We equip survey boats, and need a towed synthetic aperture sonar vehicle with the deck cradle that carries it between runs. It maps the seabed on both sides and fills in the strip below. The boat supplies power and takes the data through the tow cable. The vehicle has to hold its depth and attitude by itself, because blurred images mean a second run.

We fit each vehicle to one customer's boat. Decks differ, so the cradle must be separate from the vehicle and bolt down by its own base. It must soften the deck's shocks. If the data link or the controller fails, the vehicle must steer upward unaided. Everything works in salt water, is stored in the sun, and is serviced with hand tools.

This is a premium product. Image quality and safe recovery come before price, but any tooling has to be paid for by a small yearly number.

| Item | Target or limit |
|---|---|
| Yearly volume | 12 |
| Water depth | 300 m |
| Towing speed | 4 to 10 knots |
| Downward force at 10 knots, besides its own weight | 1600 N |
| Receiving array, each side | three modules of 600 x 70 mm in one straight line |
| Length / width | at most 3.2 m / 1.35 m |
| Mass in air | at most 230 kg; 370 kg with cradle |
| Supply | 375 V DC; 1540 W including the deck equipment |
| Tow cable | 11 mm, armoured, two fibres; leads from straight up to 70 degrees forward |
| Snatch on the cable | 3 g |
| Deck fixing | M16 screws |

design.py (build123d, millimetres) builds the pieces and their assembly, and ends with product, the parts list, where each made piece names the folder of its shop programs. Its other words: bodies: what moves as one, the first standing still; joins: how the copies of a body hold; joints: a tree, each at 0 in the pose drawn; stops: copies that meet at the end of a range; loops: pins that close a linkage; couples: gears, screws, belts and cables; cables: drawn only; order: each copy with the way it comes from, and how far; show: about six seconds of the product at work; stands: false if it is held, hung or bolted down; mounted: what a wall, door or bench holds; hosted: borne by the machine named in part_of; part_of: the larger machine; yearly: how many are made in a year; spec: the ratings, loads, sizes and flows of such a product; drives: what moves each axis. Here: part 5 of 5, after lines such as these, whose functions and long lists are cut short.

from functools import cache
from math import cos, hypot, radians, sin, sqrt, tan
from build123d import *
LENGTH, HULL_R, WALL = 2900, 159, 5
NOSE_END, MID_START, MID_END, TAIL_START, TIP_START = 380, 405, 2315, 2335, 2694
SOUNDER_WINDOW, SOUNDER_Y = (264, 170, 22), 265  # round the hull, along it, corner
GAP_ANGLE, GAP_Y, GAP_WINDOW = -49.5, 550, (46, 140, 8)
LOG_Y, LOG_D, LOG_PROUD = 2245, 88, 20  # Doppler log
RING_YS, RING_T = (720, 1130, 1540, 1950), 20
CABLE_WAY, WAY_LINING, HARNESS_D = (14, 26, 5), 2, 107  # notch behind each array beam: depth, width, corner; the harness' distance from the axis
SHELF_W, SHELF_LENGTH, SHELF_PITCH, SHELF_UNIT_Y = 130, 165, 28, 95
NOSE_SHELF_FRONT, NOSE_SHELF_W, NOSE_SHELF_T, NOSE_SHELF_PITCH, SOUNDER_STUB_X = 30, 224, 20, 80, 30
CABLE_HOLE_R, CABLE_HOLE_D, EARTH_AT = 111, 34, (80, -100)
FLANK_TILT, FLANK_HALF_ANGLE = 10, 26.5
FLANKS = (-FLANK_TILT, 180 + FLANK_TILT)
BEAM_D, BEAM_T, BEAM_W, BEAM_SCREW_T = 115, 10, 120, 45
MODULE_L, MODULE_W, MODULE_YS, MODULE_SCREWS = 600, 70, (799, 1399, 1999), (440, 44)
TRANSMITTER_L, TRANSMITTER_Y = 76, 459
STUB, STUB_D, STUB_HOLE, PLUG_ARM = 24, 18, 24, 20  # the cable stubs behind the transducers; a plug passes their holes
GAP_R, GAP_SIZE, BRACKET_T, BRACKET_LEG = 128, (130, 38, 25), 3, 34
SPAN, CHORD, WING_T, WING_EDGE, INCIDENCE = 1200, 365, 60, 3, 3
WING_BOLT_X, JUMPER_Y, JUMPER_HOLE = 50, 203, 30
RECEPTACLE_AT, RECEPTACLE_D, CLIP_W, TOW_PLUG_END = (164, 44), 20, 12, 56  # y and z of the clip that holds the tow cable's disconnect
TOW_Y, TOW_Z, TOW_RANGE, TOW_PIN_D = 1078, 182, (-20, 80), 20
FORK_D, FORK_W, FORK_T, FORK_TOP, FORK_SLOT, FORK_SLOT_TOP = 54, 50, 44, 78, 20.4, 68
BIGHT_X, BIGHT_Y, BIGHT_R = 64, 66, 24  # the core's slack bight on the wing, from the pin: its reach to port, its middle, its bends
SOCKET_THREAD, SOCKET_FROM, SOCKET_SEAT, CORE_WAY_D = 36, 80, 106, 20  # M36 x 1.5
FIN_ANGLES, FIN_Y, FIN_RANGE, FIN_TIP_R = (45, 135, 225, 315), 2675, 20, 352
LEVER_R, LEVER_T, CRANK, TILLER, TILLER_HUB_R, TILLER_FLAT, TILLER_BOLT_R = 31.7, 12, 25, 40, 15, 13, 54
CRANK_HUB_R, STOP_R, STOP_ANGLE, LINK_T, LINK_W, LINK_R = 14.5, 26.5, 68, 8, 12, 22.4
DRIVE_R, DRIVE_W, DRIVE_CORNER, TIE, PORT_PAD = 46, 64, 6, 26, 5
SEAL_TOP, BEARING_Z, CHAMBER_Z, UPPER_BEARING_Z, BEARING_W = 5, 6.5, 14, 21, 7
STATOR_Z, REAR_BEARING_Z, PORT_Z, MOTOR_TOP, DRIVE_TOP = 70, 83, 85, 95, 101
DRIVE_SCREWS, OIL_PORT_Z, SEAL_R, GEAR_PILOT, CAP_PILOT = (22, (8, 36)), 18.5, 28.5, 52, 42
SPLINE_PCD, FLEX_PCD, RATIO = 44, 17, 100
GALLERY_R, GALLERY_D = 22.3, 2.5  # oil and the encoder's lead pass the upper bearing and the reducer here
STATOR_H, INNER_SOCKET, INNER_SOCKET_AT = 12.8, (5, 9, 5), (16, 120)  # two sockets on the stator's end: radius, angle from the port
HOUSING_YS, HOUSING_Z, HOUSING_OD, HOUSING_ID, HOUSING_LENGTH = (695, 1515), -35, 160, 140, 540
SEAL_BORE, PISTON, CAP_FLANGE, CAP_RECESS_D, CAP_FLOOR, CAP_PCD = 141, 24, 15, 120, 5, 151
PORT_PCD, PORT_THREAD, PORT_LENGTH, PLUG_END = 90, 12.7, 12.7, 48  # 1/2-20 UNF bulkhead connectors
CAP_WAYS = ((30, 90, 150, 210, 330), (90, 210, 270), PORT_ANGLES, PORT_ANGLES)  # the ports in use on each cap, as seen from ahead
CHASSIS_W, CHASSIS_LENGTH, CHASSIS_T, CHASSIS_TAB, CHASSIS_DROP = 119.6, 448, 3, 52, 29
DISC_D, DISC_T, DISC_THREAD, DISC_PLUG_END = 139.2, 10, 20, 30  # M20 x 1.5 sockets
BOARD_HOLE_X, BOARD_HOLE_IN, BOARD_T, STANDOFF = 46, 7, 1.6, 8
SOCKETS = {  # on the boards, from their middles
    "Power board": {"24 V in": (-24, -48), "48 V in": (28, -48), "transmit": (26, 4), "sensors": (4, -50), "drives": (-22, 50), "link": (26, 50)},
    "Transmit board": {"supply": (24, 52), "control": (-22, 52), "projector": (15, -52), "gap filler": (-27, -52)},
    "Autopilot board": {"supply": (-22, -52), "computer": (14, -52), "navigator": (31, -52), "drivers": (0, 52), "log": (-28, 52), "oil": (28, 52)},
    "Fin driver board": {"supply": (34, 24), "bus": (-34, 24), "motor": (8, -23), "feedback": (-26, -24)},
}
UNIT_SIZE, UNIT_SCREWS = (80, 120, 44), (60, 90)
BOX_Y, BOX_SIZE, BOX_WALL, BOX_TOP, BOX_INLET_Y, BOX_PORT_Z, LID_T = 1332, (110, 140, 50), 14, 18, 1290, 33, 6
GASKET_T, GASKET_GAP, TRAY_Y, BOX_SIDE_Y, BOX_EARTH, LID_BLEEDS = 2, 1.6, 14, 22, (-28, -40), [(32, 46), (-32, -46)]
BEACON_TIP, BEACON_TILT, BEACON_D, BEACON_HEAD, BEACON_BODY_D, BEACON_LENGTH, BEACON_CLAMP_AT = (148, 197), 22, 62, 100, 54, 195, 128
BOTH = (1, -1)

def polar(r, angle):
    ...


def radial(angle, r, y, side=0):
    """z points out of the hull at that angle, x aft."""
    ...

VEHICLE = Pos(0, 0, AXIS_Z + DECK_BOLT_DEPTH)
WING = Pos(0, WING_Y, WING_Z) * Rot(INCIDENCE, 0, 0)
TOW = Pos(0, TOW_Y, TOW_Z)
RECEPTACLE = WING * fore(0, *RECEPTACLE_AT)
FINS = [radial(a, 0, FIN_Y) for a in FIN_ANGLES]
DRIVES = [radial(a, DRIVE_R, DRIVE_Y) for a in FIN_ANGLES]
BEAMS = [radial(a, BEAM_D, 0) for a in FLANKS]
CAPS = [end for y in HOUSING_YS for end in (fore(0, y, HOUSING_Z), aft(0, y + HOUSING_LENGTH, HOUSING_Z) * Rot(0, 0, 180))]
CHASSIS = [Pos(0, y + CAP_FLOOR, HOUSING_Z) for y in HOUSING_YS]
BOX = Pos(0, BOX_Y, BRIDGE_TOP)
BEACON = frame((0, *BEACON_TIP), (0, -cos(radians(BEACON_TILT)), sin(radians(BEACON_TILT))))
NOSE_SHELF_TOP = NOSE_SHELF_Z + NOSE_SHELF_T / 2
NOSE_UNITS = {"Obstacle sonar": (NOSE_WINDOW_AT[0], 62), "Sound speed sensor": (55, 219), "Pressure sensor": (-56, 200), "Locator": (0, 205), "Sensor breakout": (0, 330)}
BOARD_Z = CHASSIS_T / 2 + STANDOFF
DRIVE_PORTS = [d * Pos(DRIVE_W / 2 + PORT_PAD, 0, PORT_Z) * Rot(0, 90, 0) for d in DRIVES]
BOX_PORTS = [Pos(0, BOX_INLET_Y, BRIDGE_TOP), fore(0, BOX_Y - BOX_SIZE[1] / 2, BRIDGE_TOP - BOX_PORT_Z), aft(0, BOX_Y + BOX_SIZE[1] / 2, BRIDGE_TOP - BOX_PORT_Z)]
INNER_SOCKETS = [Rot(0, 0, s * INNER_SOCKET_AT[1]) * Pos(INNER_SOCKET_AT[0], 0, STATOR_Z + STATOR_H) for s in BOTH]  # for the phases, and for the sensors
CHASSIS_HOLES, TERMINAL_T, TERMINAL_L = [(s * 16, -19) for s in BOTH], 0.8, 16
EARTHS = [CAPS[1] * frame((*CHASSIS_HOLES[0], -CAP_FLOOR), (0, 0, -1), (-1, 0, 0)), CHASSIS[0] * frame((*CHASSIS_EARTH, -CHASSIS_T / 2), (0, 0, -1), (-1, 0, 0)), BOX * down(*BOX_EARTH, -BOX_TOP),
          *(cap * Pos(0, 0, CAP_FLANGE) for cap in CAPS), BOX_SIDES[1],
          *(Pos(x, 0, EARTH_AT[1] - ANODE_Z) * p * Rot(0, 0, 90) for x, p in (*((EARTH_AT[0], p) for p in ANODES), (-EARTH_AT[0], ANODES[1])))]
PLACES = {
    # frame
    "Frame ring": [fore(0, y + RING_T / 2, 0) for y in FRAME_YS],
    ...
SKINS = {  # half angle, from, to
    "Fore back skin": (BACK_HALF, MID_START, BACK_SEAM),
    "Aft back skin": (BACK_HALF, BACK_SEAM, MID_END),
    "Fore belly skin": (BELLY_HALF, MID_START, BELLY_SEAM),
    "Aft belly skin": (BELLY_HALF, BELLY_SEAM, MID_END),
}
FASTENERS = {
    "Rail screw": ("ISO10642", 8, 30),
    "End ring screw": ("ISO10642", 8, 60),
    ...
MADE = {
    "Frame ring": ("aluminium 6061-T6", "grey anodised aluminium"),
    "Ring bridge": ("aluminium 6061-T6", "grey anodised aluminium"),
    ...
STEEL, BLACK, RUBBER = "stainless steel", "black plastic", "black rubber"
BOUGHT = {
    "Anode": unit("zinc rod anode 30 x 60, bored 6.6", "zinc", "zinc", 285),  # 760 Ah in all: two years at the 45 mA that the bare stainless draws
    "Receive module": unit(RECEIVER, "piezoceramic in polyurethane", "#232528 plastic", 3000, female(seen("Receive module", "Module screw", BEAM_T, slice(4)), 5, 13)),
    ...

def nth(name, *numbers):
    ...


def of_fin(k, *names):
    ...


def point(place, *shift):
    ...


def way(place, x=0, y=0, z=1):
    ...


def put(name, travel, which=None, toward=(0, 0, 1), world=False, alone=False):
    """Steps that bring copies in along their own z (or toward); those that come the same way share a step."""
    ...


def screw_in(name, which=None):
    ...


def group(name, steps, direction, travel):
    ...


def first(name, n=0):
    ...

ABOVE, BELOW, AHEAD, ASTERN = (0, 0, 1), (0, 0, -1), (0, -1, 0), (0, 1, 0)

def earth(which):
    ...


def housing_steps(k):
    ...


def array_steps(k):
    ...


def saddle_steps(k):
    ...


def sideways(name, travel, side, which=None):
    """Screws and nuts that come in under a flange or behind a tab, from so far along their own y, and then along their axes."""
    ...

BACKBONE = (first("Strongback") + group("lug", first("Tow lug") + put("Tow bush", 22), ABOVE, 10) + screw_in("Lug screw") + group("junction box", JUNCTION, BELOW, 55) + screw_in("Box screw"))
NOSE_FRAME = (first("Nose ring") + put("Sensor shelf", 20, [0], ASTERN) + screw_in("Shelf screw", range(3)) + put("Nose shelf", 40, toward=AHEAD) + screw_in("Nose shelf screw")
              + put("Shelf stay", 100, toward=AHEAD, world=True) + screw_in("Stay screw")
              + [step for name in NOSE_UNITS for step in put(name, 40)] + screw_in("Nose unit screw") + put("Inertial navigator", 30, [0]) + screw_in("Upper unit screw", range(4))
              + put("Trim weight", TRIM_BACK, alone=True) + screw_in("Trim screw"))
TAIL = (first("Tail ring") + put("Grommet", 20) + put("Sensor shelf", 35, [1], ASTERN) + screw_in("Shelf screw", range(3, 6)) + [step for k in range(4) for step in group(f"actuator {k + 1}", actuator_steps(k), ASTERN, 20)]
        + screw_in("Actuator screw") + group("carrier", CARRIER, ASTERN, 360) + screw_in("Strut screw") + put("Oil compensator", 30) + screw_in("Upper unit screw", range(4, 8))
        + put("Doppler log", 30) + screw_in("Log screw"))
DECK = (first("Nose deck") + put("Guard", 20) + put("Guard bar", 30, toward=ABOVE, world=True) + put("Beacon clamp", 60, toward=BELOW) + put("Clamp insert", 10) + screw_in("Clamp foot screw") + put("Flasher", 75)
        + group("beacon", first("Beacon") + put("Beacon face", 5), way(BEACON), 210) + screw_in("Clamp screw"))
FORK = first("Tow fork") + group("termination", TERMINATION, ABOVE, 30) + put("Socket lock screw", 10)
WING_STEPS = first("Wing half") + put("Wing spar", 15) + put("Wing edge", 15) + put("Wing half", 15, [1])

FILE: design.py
VEHICLE_STEPS = (
    first("Rail", 2) + put("Frame ring", 30, toward=way(PLACES["Rail"][2], z=-1), world=True) + put("Rail", 30, [3, 0, 1]) + screw_in("Rail screw") + put("Anode", 15) + screw_in("Anode screw") + earth(range(8, 13))
    + group("power housing", housing_steps(0), ABOVE, 220) + group("sonar housing", housing_steps(1), ABOVE, 220) + put("Ring bridge", 70, toward=ABOVE, world=True) + screw_in("Bridge screw") + put("Edge grommet", 45)
    + group("backbone", BACKBONE, ABOVE, 80) + screw_in("Strongback screw") + group("nose frame", NOSE_FRAME, AHEAD, 180) + group("tail", TAIL, ASTERN, 160) + screw_in("End ring screw")
    + put("Multibeam sounder", 40, toward=BELOW) + screw_in("Sounder screw") + put("Nose float", 140) + put("Float screw", 160)
    + [step for k in range(2) for step in group(f"array {k + 1}", array_steps(k), way(BEAMS[k]), 90)] + screw_in("Beam screw") + put("Array fairing", 35) + screw_in("Fairing screw") + put("Slide screw", 40)
    + put("Buoyancy block", 100) + screw_in("Foam screw") + [step for name in SKINS for step in put(name, 170)] + screw_in("Skin screw")
    + put("Tail cone", 400, toward=ASTERN, world=True) + screw_in("Tail screw") + screw_in("Carrier screw") + put("Fin shaft", 100) + put("Tiller bolt", 60) + put("Tail tip", 40) + screw_in("Tip screw") + put("Fin", 120) + screw_in("Fin screw")
    + put("Nose", 390, toward=AHEAD, world=True) + screw_in("Nose screw") + put("Deck insert", 12) + group("deck", DECK, ABOVE, 110) + screw_in("Deck screw") + put("Docking block", 15) + put("Block screw", 70)
    + put("Wing saddle", 130) + group("wing", WING_STEPS, way(WING), 90) + put("Wing cap", 30) + put("Wing sleeve", 85) + put("Wing washer", 8) + screw_in("Wing bolt")
    + [{"put": nth("Tow receptacle"), "path": [way(WING, z=9), way(WING, 0, -20, 0), way(WING, z=30)]}] + put("Tow plug", 20)
    + group("fork", FORK, ABOVE, 50) + put("Tow pin", 60) + put("Tow pin circlip", 10, toward=BELOW) + put("Tow pin set screw", 15) + put("Camera", 10)
)
TRAY = (first("Tray plate") + put("Side channel", 20, toward=BELOW) + put("End channel", 110, toward=BELOW) + screw_in("Tray screw") + sideways("Tray nut", 12, -60)
        + [step for k in range(3) for step in group(f"saddle {k + 1}", saddle_steps(k), ABOVE, 10)] + put("Cross member", 110) + screw_in("Saddle screw") + screw_in("Knee screw")
        + put("Corner plate", 10, toward=BELOW) + sideways("Corner bolt", 18, 60) + put("Rating plate", 45) + put("Plate screw", 50)
        + put("Lashing ring", 10) + screw_in("Lashing bolt") + put("Lashing nut", 20))
ORDER = (
    first("Base plate") + put("Wire rope mount", 10) + sideways("Mount foot bolt", 42, 150) + group("tray", TRAY, ABOVE, 30) + sideways("Mount bolt", 22, 150)
    + sideways("Base screw", 45, 230) + sideways("Deck bolt", 55, 230)
    + put("Shackle", 45) + screw_in("Shackle bolt") + put("Ear shackle", 45) + screw_in("Ear bolt")
    + put("Ratchet", 60, toward=(0, 1, 0)) + put("Nose ratchet", 60, toward=(0, 1, 0)) + screw_in("Ratchet bolt") + put("Ratchet nut", 18)
    + group("vehicle", VEHICLE_STEPS, ABOVE, 200) + [{"put": [c], "in_place": "threaded"} for c in nth("Nose strap") + nth("Wing strap")]
)

# Motion

BODIES, JOINTS, LOOPS, COUPLES, DRIVE_LIST = {"hull": []}, [], [], [], []
JOINS = [
    *([c, "Tow lug-1", "press"] for c in nth("Tow bush")),  # all plain bushes are sold oversize for an H7 seat, and drawn as fitted; their flanges are shut in
    ["Tow cable-1", "Tow socket-1", "glue"],  # the armour is potted in epoxy
    ["Tow receptacle-1", "Wing cap-1", "snap"],
    ["Tow pin circlip-1", "Tow pin-1", "snap"],
    ["Wing half-1", "Wing half-2", "glue"],  # solvent cement
    *([c, "Tail ring-1", "snap"] for c in nth("Grommet")),
    *([c, f"Frame ring-{n // 2 + 1}", "glue"] for n, c in enumerate(nth("Edge grommet"))),
    *([c, f"Array beam-{n // 6 + 1}", "press"] for n, c in enumerate(nth("Module dowel"))),  # m6 in H7, with retaining compound
    *([c, f"Housing tube-{n // 2 + 1}", "glue"] for n, c in enumerate(nth("Housing liner"))),
    *([liner, bridge, "clamp"] for liner, bridge in zip(nth("Housing liner"), nth("Ring bridge"))),
    *([guard, other, "weld"] for guard in nth("Guard") for other in ["Nose deck-1", *nth("Guard bar")]),  # TIG
    *([c, "Nose-1", "press"] for c in nth("Deck insert")),  # melted in
    ["Clamp insert-1", "Beacon clamp-1", "press"],  # melted in
    ["Beacon-1", "Beacon clamp-1", "clamp"],
    ["Camera-1", "Aft back skin-1", "glue"],  # its foot has an adhesive pad
    ["Nose strap-1", "Docking block-1", "tie"],  # ratcheted tight through the block, and taken off for launch
    *([c, "Wing half-2", "tie"] for c in nth("Wing strap")),  # ratcheted tight over the wing, and taken off for launch
]
BODIES["tow"] = [f"{name}-1" for name in ("Tow fork", "Tow socket", "Socket lock screw", "Tow cable", "Bend restrictor", "Ribbon fairing", "Tow pin", "Tow pin circlip", "Tow pin set screw")]
# The fork swings freely, and the cable's pull sets it.
JOINTS.append({"name": "tow", "type": "hinge", "on": "hull", "moves": "tow", "at": point(TOW), "axis": [1, 0, 0], "range": list(TOW_RANGE), "holds_by": "load"})
for k, (fin, drive) in enumerate(zip(FINS, DRIVES)):
    n, axis = k + 1, way(fin)
    BODIES[f"fin {n}"] = of_fin(k, "Fin", "Fin shaft", "Fin screw", "Tiller", "Tiller bolt") + nth("Link pin", 2 * k + 1)
    BODIES[f"crank {n}"] = of_fin(k, "Output shaft", "Output bearing inner", "Flange bearing inner", "Encoder ring", "Flexspline", "Clamp ring", "Flexspline screw", "Crank", "Crank pin") + nth("Link pin", 2 * k)
    BODIES[f"link {n}"] = of_fin(k, "Link", "Link bush")
    BODIES[f"rotor {n}"] = of_fin(k, "Rotor shaft", "Rotor", "Rotor bearing inner", "Wave generator", "Hub set screw")
    JOINTS += [
        {"name": f"fin {n}", "type": "hinge", "on": "hull", "moves": f"fin {n}", "at": point(fin, 0, 0, TILLER_BOLT_R), "axis": axis, "range": [-FIN_RANGE, FIN_RANGE]},
        {"name": f"link {n}", "type": "hinge", "on": f"fin {n}", "moves": f"link {n}", "at": point(fin, 0, TILLER, LINK_R + LINK_T / 2), "axis": axis},
        {"name": f"crank {n}", "type": "hinge", "on": "hull", "moves": f"crank {n}", "at": point(drive, 0, 0, CHAMBER_Z + 3), "axis": axis},
        {"name": f"rotor {n}", "type": "hinge", "on": "hull", "moves": f"rotor {n}", "at": point(drive, 0, 0, STATOR_Z), "axis": axis},
    ]
    LOOPS.append({"between": [f"link {n}", f"crank {n}"], "at": point(drive, 0, CRANK, LINK_R + LINK_T / 2 - DRIVE_R), "axis": axis})
    COUPLES.append({"follows": f"rotor {n}", "drive": f"crank {n}", "ratio": -RATIO, "between": [f"Wave generator-{n}", f"Flexspline-{n}"], "unit": True})
    # 0.1 N m x 100 x 1.6 at 70% gives 11 N m, and 0.225 N m at the driver's limit gives 25; 5000 rpm gives 187 degrees a second
    DRIVE_LIST.append({"joint": f"fin {n}", "by": [f"Stator-{n}", f"Rotor-{n}"], "rated": 10, "peak": 25, "speed": 150, "brake": False})
    for parts, seat, how in (
        ("Output bearing outer", "Gear housing", "glue"), ("Output bearing inner", "Output shaft", "press"), ("Rotor bearing inner", "Rotor shaft", "press"), ("Shaft seal", "Gear housing", "press"),
        ("Flange bearing outer", "Gear housing", "glue"), ("Flange bearing inner", "Output shaft", "press"), ("Crank pin", "Crank", "press"), ("Crank pin", "Output shaft", "press"), ("Link bush", "Link", "press"), ("Stator", "Motor housing", "glue"),
        ("Rotor", "Rotor shaft", "glue"), ("Encoder reader", "Gear housing", "glue"), ("Encoder ring", "Output shaft", "glue"), ("Inner socket", "Stator", "glue"),
    ):
        JOINS += [[c, f"{seat}-{n}", how] for c in of_fin(k, parts)]
    JOINS += [[f"Rotor bearing outer-{2 * k + 1}", f"Motor housing-{n}", "glue"], *([c, "Tail carrier-1", "press"] for c in of_fin(k, "Inner fin bush", "Outer fin bush"))]


def steer(pitch=0, yaw=0, roll=0):
    """The autopilot's mixer for an X tail."""
    return {f"fin {k + 1}": round(sqrt(2) * (pitch * cos(radians(a)) + yaw * sin(radians(a))) + roll) for k, a in enumerate(FIN_ANGLES)}


# Cables


def cable(d, *corners, finish=RUBBER):
    """A cable through corners in the vehicle's frame, bent at a little over three diameters."""
    points = [Vector(c) + VEHICLE.position for c in corners]
    ways = [(b - a).normalized() for a, b in zip(points, points[1:])]
    through = [(points[0], ways[0])]
    for corner, before, after in zip(points[1:], ways, ways[1:]):
        reach = 3.3 * d * tan(radians(before.get_angle(after) / 2))
        through += [(corner - before * reach, before), (corner + after * reach, after)]
    through.append((points[-1], ways[-1]))
    return {"d": d, "finish": finish, "through": [["hull", list(p), list(v)] for p, v in through]}


def at(place, *shift):
    return (place * Pos(*shift)).position


def port(cap, angle, *outs):
    """Points on the axis of a cap's connector, so far out from its plug; the angle is as seen from ahead."""
    x, z = polar(PORT_PCD / 2, angle)
    return [Vector(x, at(CAPS[cap], 0, 0, CAP_FLANGE + PLUG_END + out).Y, HOUSING_Z + z) for out in outs]


def ring_point(angle, r, y, side=0):
    return radial(angle, r, y, side).position


def harness(flank, y, side=0):
    """A point behind an array beam, in line with the notches of the frame rings."""
    return ring_point(FLANKS[flank], HARNESS_D, y, side)


STUB_X, STUB_Z = polar(BEAM_D - 10, -FLANK_TILT)
CABLES = []
for flank, (s, upper, lower) in enumerate(((1, 30, 330), (-1, 150, 210))):
    gap_x, gap_z = polar(GAP_R - STUB + 5, GAP_ANGLE)
    CABLES += [
        cable(6, *port(0, upper, 0, 30), (s * STUB_X, 540, STUB_Z), (s * STUB_X, TRANSMITTER_Y + 9, STUB_Z)),
        cable(6, *port(0, lower, 0, 20), (s * gap_x, GAP_Y + 30, gap_z), (s * gap_x, GAP_Y + 6, gap_z)),
        cable(6, *port(2, upper, 0, 53), ring_point(FLANKS[flank], BEAM_D + BEAM_T - STUB - 4, MODULE_YS[1])),
        *(cable(6, harness(flank, a + PLUG_ARM), harness(flank, b - PLUG_ARM)) for a, b in zip(MODULE_YS, MODULE_YS[1:])),
    ]
CABLES += [cable(9, *port(1, angle, 0), *port(2, angle, 0)) for angle in (210, 270)]
BREAKOUT_FRONT, BREAKOUT_TOP = NOSE_UNITS["Sensor breakout"][1] - 26, NOSE_SHELF_TOP + 40
TRUNK = [harness(0, MODULE_YS[0] + y, side) for y, side in ((-130, 7), (-55, 7), (-25, 16), (25, 16), (55, 7), (460, 7))]
OIL_OUT = at(PLACES["Oil compensator"][0], 0, 0, 97)
CABLES += [
    cable(8, at(BOX_PORTS[2], 0, 0, PLUG_END), at(BOX_PORTS[2], 0, 0, PLUG_END + 30), (70, 1480, 42), (70, 1400, 18), *port(1, 90, 60, 0)),
    cable(6, at(BOX_PORTS[1], 0, 0, PLUG_END), at(BOX_PORTS[1], 0, 0, PLUG_END + 28), (-70, 1186, 50), (-70, 1270, 22), *port(2, 90, 50, 0), finish="orange plastic"),
    cable(8, *port(0, 90, 0, 25), (-25, 570, 56), (-25, 340, 56), (-25, 340, BREAKOUT_TOP)),
    cable(7, (45, 340, BREAKOUT_TOP), (45, 340, 35), (70, 385, 35), (76, 570, 30), *TRUNK, (86, 1310, -16), *port(2, 330, 50, 0), finish="blue plastic"),
    cable(6, (0, MID_START + SHELF_UNIT_Y - 10, 53), (0, 340, 53), (0, 340, BREAKOUT_TOP)),
    cable(6, (SOUNDER_STUB_X, BREAKOUT_FRONT, -22), (SOUNDER_STUB_X, SOUNDER_Y + 9, -22)),
    cable(6, (-30, BREAKOUT_FRONT, -10), (-30, 100, -10)),
    cable(5, (47, BREAKOUT_FRONT, -2), at(PLACES["Sound speed sensor"][0], 0, 65, 32)),
    cable(5, (-46, BREAKOUT_FRONT, -7), (-46, 285, -7), (-56, 260, -7), (-56, 240, -7)),
    cable(5, at(BEACON, 0, 0, -BEACON_LENGTH - 8), at(BEACON, 0, 0, -BEACON_LENGTH - 20), (25, 345, 45), (25, 345, BREAKOUT_TOP)),
    cable(6, *port(3, 270, 0), (0, LOG_Y + 5 - LOG_D / 2, HOUSING_Z - PORT_PCD / 2)),
    cable(5, *port(3, 90, 0, 22), (0, OIL_OUT.Y - 75, 35), (0, OIL_OUT.Y - 45, 35)),
]
for k, (angle, detour, leaves, oil_way) in enumerate((
    (30, [(80, 2200, -14)], 0, [(62, OIL_OUT.Y, OIL_OUT.Z), (94, 2280, 12)]),
    (150, [(-66, 2200, 40), (-66, 2262, 96)], 90, [(0, OIL_OUT.Y + 35, OIL_OUT.Z)]),
    (210, [], 180, [(-62, OIL_OUT.Y, OIL_OUT.Z)]),
    (330, [(64, 2200, -72), (64, 2262, -88)], 45, [(50, OIL_OUT.Y + 50, OIL_OUT.Z), (88, 2296, 30), (76, 2300, -62)]),
)):
    hole, plug, nipple = FIN_ANGLES[k] - 45, DRIVE_PORTS[k], PLACES["Oil nipple"][k]
    CABLES += [
        cable(7, *port(3, angle, 0, 30), *detour, ring_point(hole, CABLE_HOLE_R, 2312, -5), ring_point(hole, CABLE_HOLE_R, 2510, -5), at(plug, 0, 0, PLUG_END + 33), at(plug, 0, 0, PLUG_END)),
        cable(4, OIL_OUT + Vector(*polar(14, leaves)), *oil_way, ring_point(hole, CABLE_HOLE_R, 2325, 6), ring_point(hole, CABLE_HOLE_R, 2465, 6), at(nipple, 0, 0, 41), at(nipple, 0, 0, 13), finish="clear"),
    ]
# Earth leads
GREEN, GREY = "green plastic", "grey plastic"
EARTH_ENDS = [[at(p, TERMINAL_L + out, 0, 2.1) for out in (0, 12)] for p in EARTHS]
CABLES += [
    cable(2, *EARTH_ENDS[0], *(at(CAPS[1], x, -z, -out) for x, z, out in ((-14, 32, 20), (-4, PORT_PCD / 2 - 2, 20), (-4, PORT_PCD / 2 - 2, 7))), finish=GREEN),
    cable(2, *EARTH_ENDS[1], *(at(CHASSIS[0], 6, CHASSIS_LENGTH - y, -PORT_PCD / 2) for y in (20, 1)), finish=GREEN),
    cable(2, *EARTH_ENDS[2], at(BOX, -8, TRAY_Y - 32, -BOX_TOP - 5), finish=GREEN),
    cable(3, *EARTH_ENDS[7], (-94, 1300, 10), (-92, RING_YS[1] + 18, -55), *reversed(EARTH_ENDS[12]), finish=GREEN),
]
for cap, on_cap, on_ring, ring_y, s in zip(CAPS, EARTH_ENDS[3:7], EARTH_ENDS[8:12], RING_YS, (-1, 1, -1, 1)):
    y = at(cap, 0, 0, CAP_FLANGE + 12).Y
    CABLES.append(cable(3, *on_cap, (52, y, HOUSING_Z), (96, y, HOUSING_Z), (92, ring_y + 18 * s, -55), *reversed(on_ring), finish=GREEN))
# In each actuator the connector's cores run round the cap's boss in two slack loops, and end in the inner plugs: the phases on three contacts each, and nine for the sensors.
# The encoder's wires are drawn up the gallery with their bare contacts, and then clipped into the sensors' socket beside those of the Hall sensors.
for drive in DRIVES:
    loop_z, end, low = PORT_Z + 4, INNER_SOCKET[1] / 2, STATOR_Z + STATOR_H + 1.5
    for s, seat in zip(BOTH, INNER_SOCKETS):
        loop = [(24.3, 1.5 * s, PORT_Z + 1), *((*polar(r, s * angle), loop_z) for r, angle in ((17, 10), (19, 45), (19, 75)))]
        CABLES += [cable(1.5, *(at(drive, *p) for p in loop), at(drive * seat, 0, -s * end, INNER_SOCKET[2] + 1.2), finish=GREY),
                   cable(1.2, at(drive * seat, 0, s * end, 2.5), at(drive, *polar(INNER_SOCKET_AT[0], s * 165), STATOR_Z + STATOR_H), finish=GREY)]
    lead = [*((*polar(r, angle), low) for r, angle in ((18, -60), (19.5, -18), (GALLERY_R, 0))), (GALLERY_R, 0, OIL_PORT_Z - 0.5), (17, 0, CHAMBER_Z + 3.3)]
    CABLES.append(cable(1, at(drive * INNER_SOCKETS[1], 0, end, 1.5), *(at(drive, *p) for p in lead), finish=GREY))
CABLES += [cable(2, *(at(BOX, *p) for p in corners), finish=GREY) for corners in (
    ((0, BOX_INLET_Y - BOX_Y, -PORT_LENGTH), (0, BOX_INLET_Y - BOX_Y, -BOX_TOP - 6), (0, -18, -BOX_TOP - 6)),
    ((0, PORT_LENGTH - BOX_SIZE[1] / 2, -BOX_PORT_Z), (0, -26, -BOX_PORT_Z), (0, -16, -BOX_TOP - 10)),
    ((0, BOX_SIZE[1] / 2 - PORT_LENGTH, -BOX_PORT_Z), (0, 52, -BOX_PORT_Z), (0, 44, -BOX_TOP - 10)),
)]
# A whip leads from the box up to the receptacle. The tow cable's core ends in the plug, and its bight on the wing is still slack with the fork on its forward stop.
CABLES.append(cable(7, at(BOX_PORTS[0], 0, 0, PLUG_END), (0, BOX_INLET_Y, at(WING, 0, JUMPER_Y, RECEPTACLE_AT[1]).Z), at(RECEPTACLE, 0, 0, -12)))
CABLES.append({"d": 7, "finish": RUBBER, "through": [
    ["hull", point(RECEPTACLE, 0, 0, TOW_PLUG_END), way(RECEPTACLE)],
    *(["hull", point(TOW, x, BIGHT_Y + BIGHT_R, 16), [1, 0, 0]] for x in (BIGHT_R, BIGHT_X - BIGHT_R)),
    ["hull", point(TOW, BIGHT_X, BIGHT_Y, 18), [0, -1, 0.15]],
    *(["hull", point(TOW, x, BIGHT_Y - BIGHT_R, z), [-1, 0, 0.3]] for x, z in ((BIGHT_X - BIGHT_R, 24), (BIGHT_R, 29))),
    *(["tow", point(TOW, *p), v] for p, v in (((0, FORK_T / 2, 46), [0, -1, 0.5]), ((0, 0, SOCKET_FROM - 8), [0, 0, 1]), ((0, 0, SOCKET_FROM), [0, 0, 1]))),
]})

# Leads in the pressure housings, in the chassis' frame. They run above the boards, and change sides in the gap beside the chassis.
LANE, SIDE_GAP, UNDER = 45, 64.5, -22


def socket(name, n, which, aside=0):
    x, y = SOCKETS[name][which]
    y += (PLACES[name][n].position.Y - HOUSING_YS[0] - CAP_FLOOR) % (HOUSING_YS[1] - HOUSING_YS[0])
    return [(x + aside, y, BOARD_Z + BOARD_T), (x + aside, y, LANE)]


def unit_side(side, y, up=True):
    """From the side of a unit that hangs under the chassis."""
    return [(side * UNIT_SIZE[0] / 2, y, UNDER), *([(side * 64, y, UNDER), (side * SIDE_GAP, y, 14), (side * 44, y, LANE)] if up else [(side * 56, y, UNDER)])]


def bulkhead(far, angle, side=1, up=True):
    """From the inner end of a connector in the near cap, or of the disc's socket for one in the far cap."""
    angle = (angle + 180 * far) % 360
    x, z = polar(PORT_PCD / 2, angle)
    side = side if angle == 270 else x / abs(x)
    way_in = [(x, 2, z), (x, 15, z)]
    if angle == 270:
        way_in += [(side * 48, 27, -38)]
    if angle > 180:
        way_in += [(side * SIDE_GAP, 44, -14), (side * SIDE_GAP, 62, 15), (side * 44, 80, LANE)] if up else [(side * 56, 44, UNDER)]
    elif up and angle != 90:
        way_in += [(x, 34, LANE)]
    return [(a, CHASSIS_LENGTH + 1 - b if far else b, c) for a, b, c in way_in]


POWER, PILOT = (lambda which, aside=0, name=name: socket(name, 0, which, aside) for name in ("Power board", "Autopilot board"))
LEADS = [
    (0, 4, bulkhead(True, 90, up=False), unit_side(1, 370, False)),  # 375 V
    (0, 4, unit_side(1, 305, False), unit_side(1, 265, False)),
    *((0, 6, unit_side(-1, y), POWER("24 V in", x)) for y, x in ((240, 4), (256, -4))),  # 33 A, out and back on 6 mm2
    (0, 5, unit_side(1, 335), POWER("48 V in")),
    (0, 4, POWER("transmit"), unit_side(1, 140)),
    (0, 4, POWER("sensors"), bulkhead(False, 90)),
    (0, 6, POWER("drives"), bulkhead(True, 270)),
    (0, 4, POWER("link"), bulkhead(True, 210, up=False)),
    (1, 3, bulkhead(False, 90), unit_side(1, 110)),  # fibres
    (1, 3, bulkhead(False, 30), unit_side(1, 200)),  # arrays
    (1, 3, bulkhead(False, 150), unit_side(-1, 200)),
    (1, 4, bulkhead(False, 210, up=False), unit_side(-1, 100, False)),  # 48 V, and on with the Ethernet from unit to unit
    (1, 4, unit_side(-1, 135, False), unit_side(-1, 175, False)),
    (1, 4, unit_side(-1, 270, False), unit_side(-1, 310, False)),
    (1, 3, bulkhead(False, 210), PILOT("supply")),
    (1, 3, bulkhead(False, 210), unit_side(-1, 235)),  # ping trigger and clock
    (1, 3, bulkhead(False, 330, up=False), unit_side(1, 80, False)),  # the nose's Ethernet
    (1, 3, bulkhead(False, 330), PILOT("navigator")),
    (1, 3, PILOT("computer"), unit_side(1, 330)),
    (1, 3, bulkhead(True, 270), PILOT("log")),
    (1, 3, bulkhead(True, 270), unit_side(-1, 360)),
    (1, 3, bulkhead(True, 90), PILOT("oil")),
]
for n, (side, upper, lower) in enumerate(((1, 30, 330), (-1, 150, 210))):
    LEADS += [(0, d, socket("Transmit board", n, which), other) for d, which, other in (
        (4, "supply", unit_side(side, 110)), (3, "control", bulkhead(True, 210)), (4, "projector", bulkhead(False, upper, up=n > 0)), (4, "gap filler", bulkhead(False, lower)))]
for n, angle in enumerate((30, 150, 330, 210)):
    LEADS += [(1, 3, socket("Fin driver board", n, which), other) for which, other in (
        ("supply", bulkhead(False, 270, -1)), ("bus", PILOT("drivers")), ("motor", bulkhead(True, angle)), ("feedback", bulkhead(True, angle)))]
CABLES += [cable(d, *(at(CHASSIS[k], *p) for p in (*start, *reversed(end))), finish=GREY) for k, d, start, end in LEADS]
# Each far cap's leads wind half a turn to their plugs, so that the cap comes 100 off its seat with them plugged in.
LOOP_FROM, LOOP_TO = CHASSIS_LENGTH + DISC_PLUG_END, HOUSING_LENGTH - 2 * CAP_FLOOR - 2
for chassis, angles in zip(CHASSIS, CAP_WAYS[1::2]):
    for angle in angles:
        turns = [(0, LOOP_FROM), *((45 * k, (LOOP_FROM + LOOP_TO) / 2 + 4.25 * (k - 2)) for k in range(5)), (180, LOOP_TO)]
        CABLES.append(cable(5, *(chassis.position + ring_point(angle + 180 + turn, PORT_PCD / 2, y) for turn, y in turns), finish=GREY))

IN_OIL, DARK = ("Flexspline screw", "Spline screw"), ("Fairing screw", "Fin screw", "Nose screw", "Skin screw")
product = {
    "name": "Towed synthetic aperture sonar vehicle in its deck cradle",
    "yearly": 12,
    "pieces": {
        **{name: {"folder": name.lower().replace(" ", "_"), "material": material, "finish": finish} for name, (material, finish) in MADE.items()},
        **{name: {"bought": f"{standard} M{size}x{length}", "material": "alloy steel 12.9" if name in IN_OIL else "stainless steel 316", "finish": "blackened steel" if name in IN_OIL + DARK else STEEL,
                  **({"hosted": True} if name == "Deck bolt" else {})} for name, (standard, size, length) in FASTENERS.items()},
        **BOUGHT,
    },
    "bodies": BODIES,
    "joins": JOINS,
    "joints": JOINTS,
    "stops": [{"joint": "tow", "at": angle, "between": ["Tow fork-1", "Tow lug-1"]} for angle in TOW_RANGE],
    "loops": LOOPS,
    "couples": COUPLES,
    "drives": DRIVE_LIST,
    # Supply
    # The tow cable brings 375 V DC, 4 A, by the disconnect and the junction box to the power housing; the deck's stop button cuts it, and with it every drive.
    # 48 V, 10 A from its converter, through the power board's fuses: capacitor bank, both transmit boards (one projector and one gap filler each), and by the link cable computer, switch and digitiser.
    # 24 V, 33 A from its converter, through the power board's fuses: the sensor hub in the nose, the autopilot board (and by it the log), and through the two drive relays the four fin driver boards.
    # The converter takes no current back, so the power board's capacitors take what the motors return when they brake.
    # Each fin driver board feeds its motor (2.7 A, limited to 6 A) and reads its Hall sensors and encoder by one cable.
    # Data: the receive modules of each flank hear both its projector and its gap filler, and are chained to the digitiser, which also clocks and triggers the transmit boards; the blue trunk takes the nose's
    # Ethernet to the switch, and attitude and depth to the autopilot; the log reports to autopilot and computer; two fibres take all of it up the tow cable.
    # When the link is lost the autopilot sets the fins to climb. If it stops itself, each driver misses its commands and runs its fin to climb within 0.4 s; after 1 s the watchdog drops the relays.
    # Each cased unit feeds its own fan. Locator, flasher and camera run on their own cells.
    # The armour is the earth: a core takes it to the box, the power housing's far cap and its chassis, and green leads bond the box and every cap to the frame and its anodes.
    # The anodising is masked under earth screws and anodes, and these joints are varnished over. The deck's supply floats, and trips at 30 mA to earth.
    # The clear tubes are oil lines from the compensator to the four actuators; the junction box has a compensator of its own.
    "cables": CABLES,
    "order": ORDER,
    "show": [
        {"move": {"tow": 55, **steer(pitch=FIN_RANGE)}, "seconds": 1.5},
        {"move": {"tow": 70, **steer(pitch=-FIN_RANGE)}, "seconds": 1},
        {"move": steer(yaw=FIN_RANGE), "seconds": 0.8},
        {"move": steer(yaw=-FIN_RANGE), "seconds": 0.8},
        {"move": steer(roll=FIN_RANGE), "seconds": 0.8},
        {"move": {"tow": 0, **steer()}, "seconds": 1.3},
    ],
    "part_of": "survey boat's launch and recovery deck",
    "stands": False,
    "mounted": ["Base plate-1", *nth("Deck bolt"), *nth("Base screw")],
    "spec": {
        "grams": 200_000 + 128_000,
        "size": [LENGTH, SPAN, None],
        "volts": 375,
        "watts": 1540,
        "loads": [
            {"on": "Tow fork-1", "newtons": 6000, "way": [0, 0, 1], "at": point(TOW, 0, 0, SOCKET_SEAT)},  # a snatch of 3 g
            {"on": "Wing half-2", "newtons": 1600, "way": [0, 0, -1], "at": point(WING, 0, CHORD / 4, WING_T / 2)},  # at 10 knots
            {"on": "Fin-1", "newtons": 390, "way": way(FINS[0], 0, 1, 0), "at": point(FINS[0], 0, 0, 220)},
        ],
    },
}
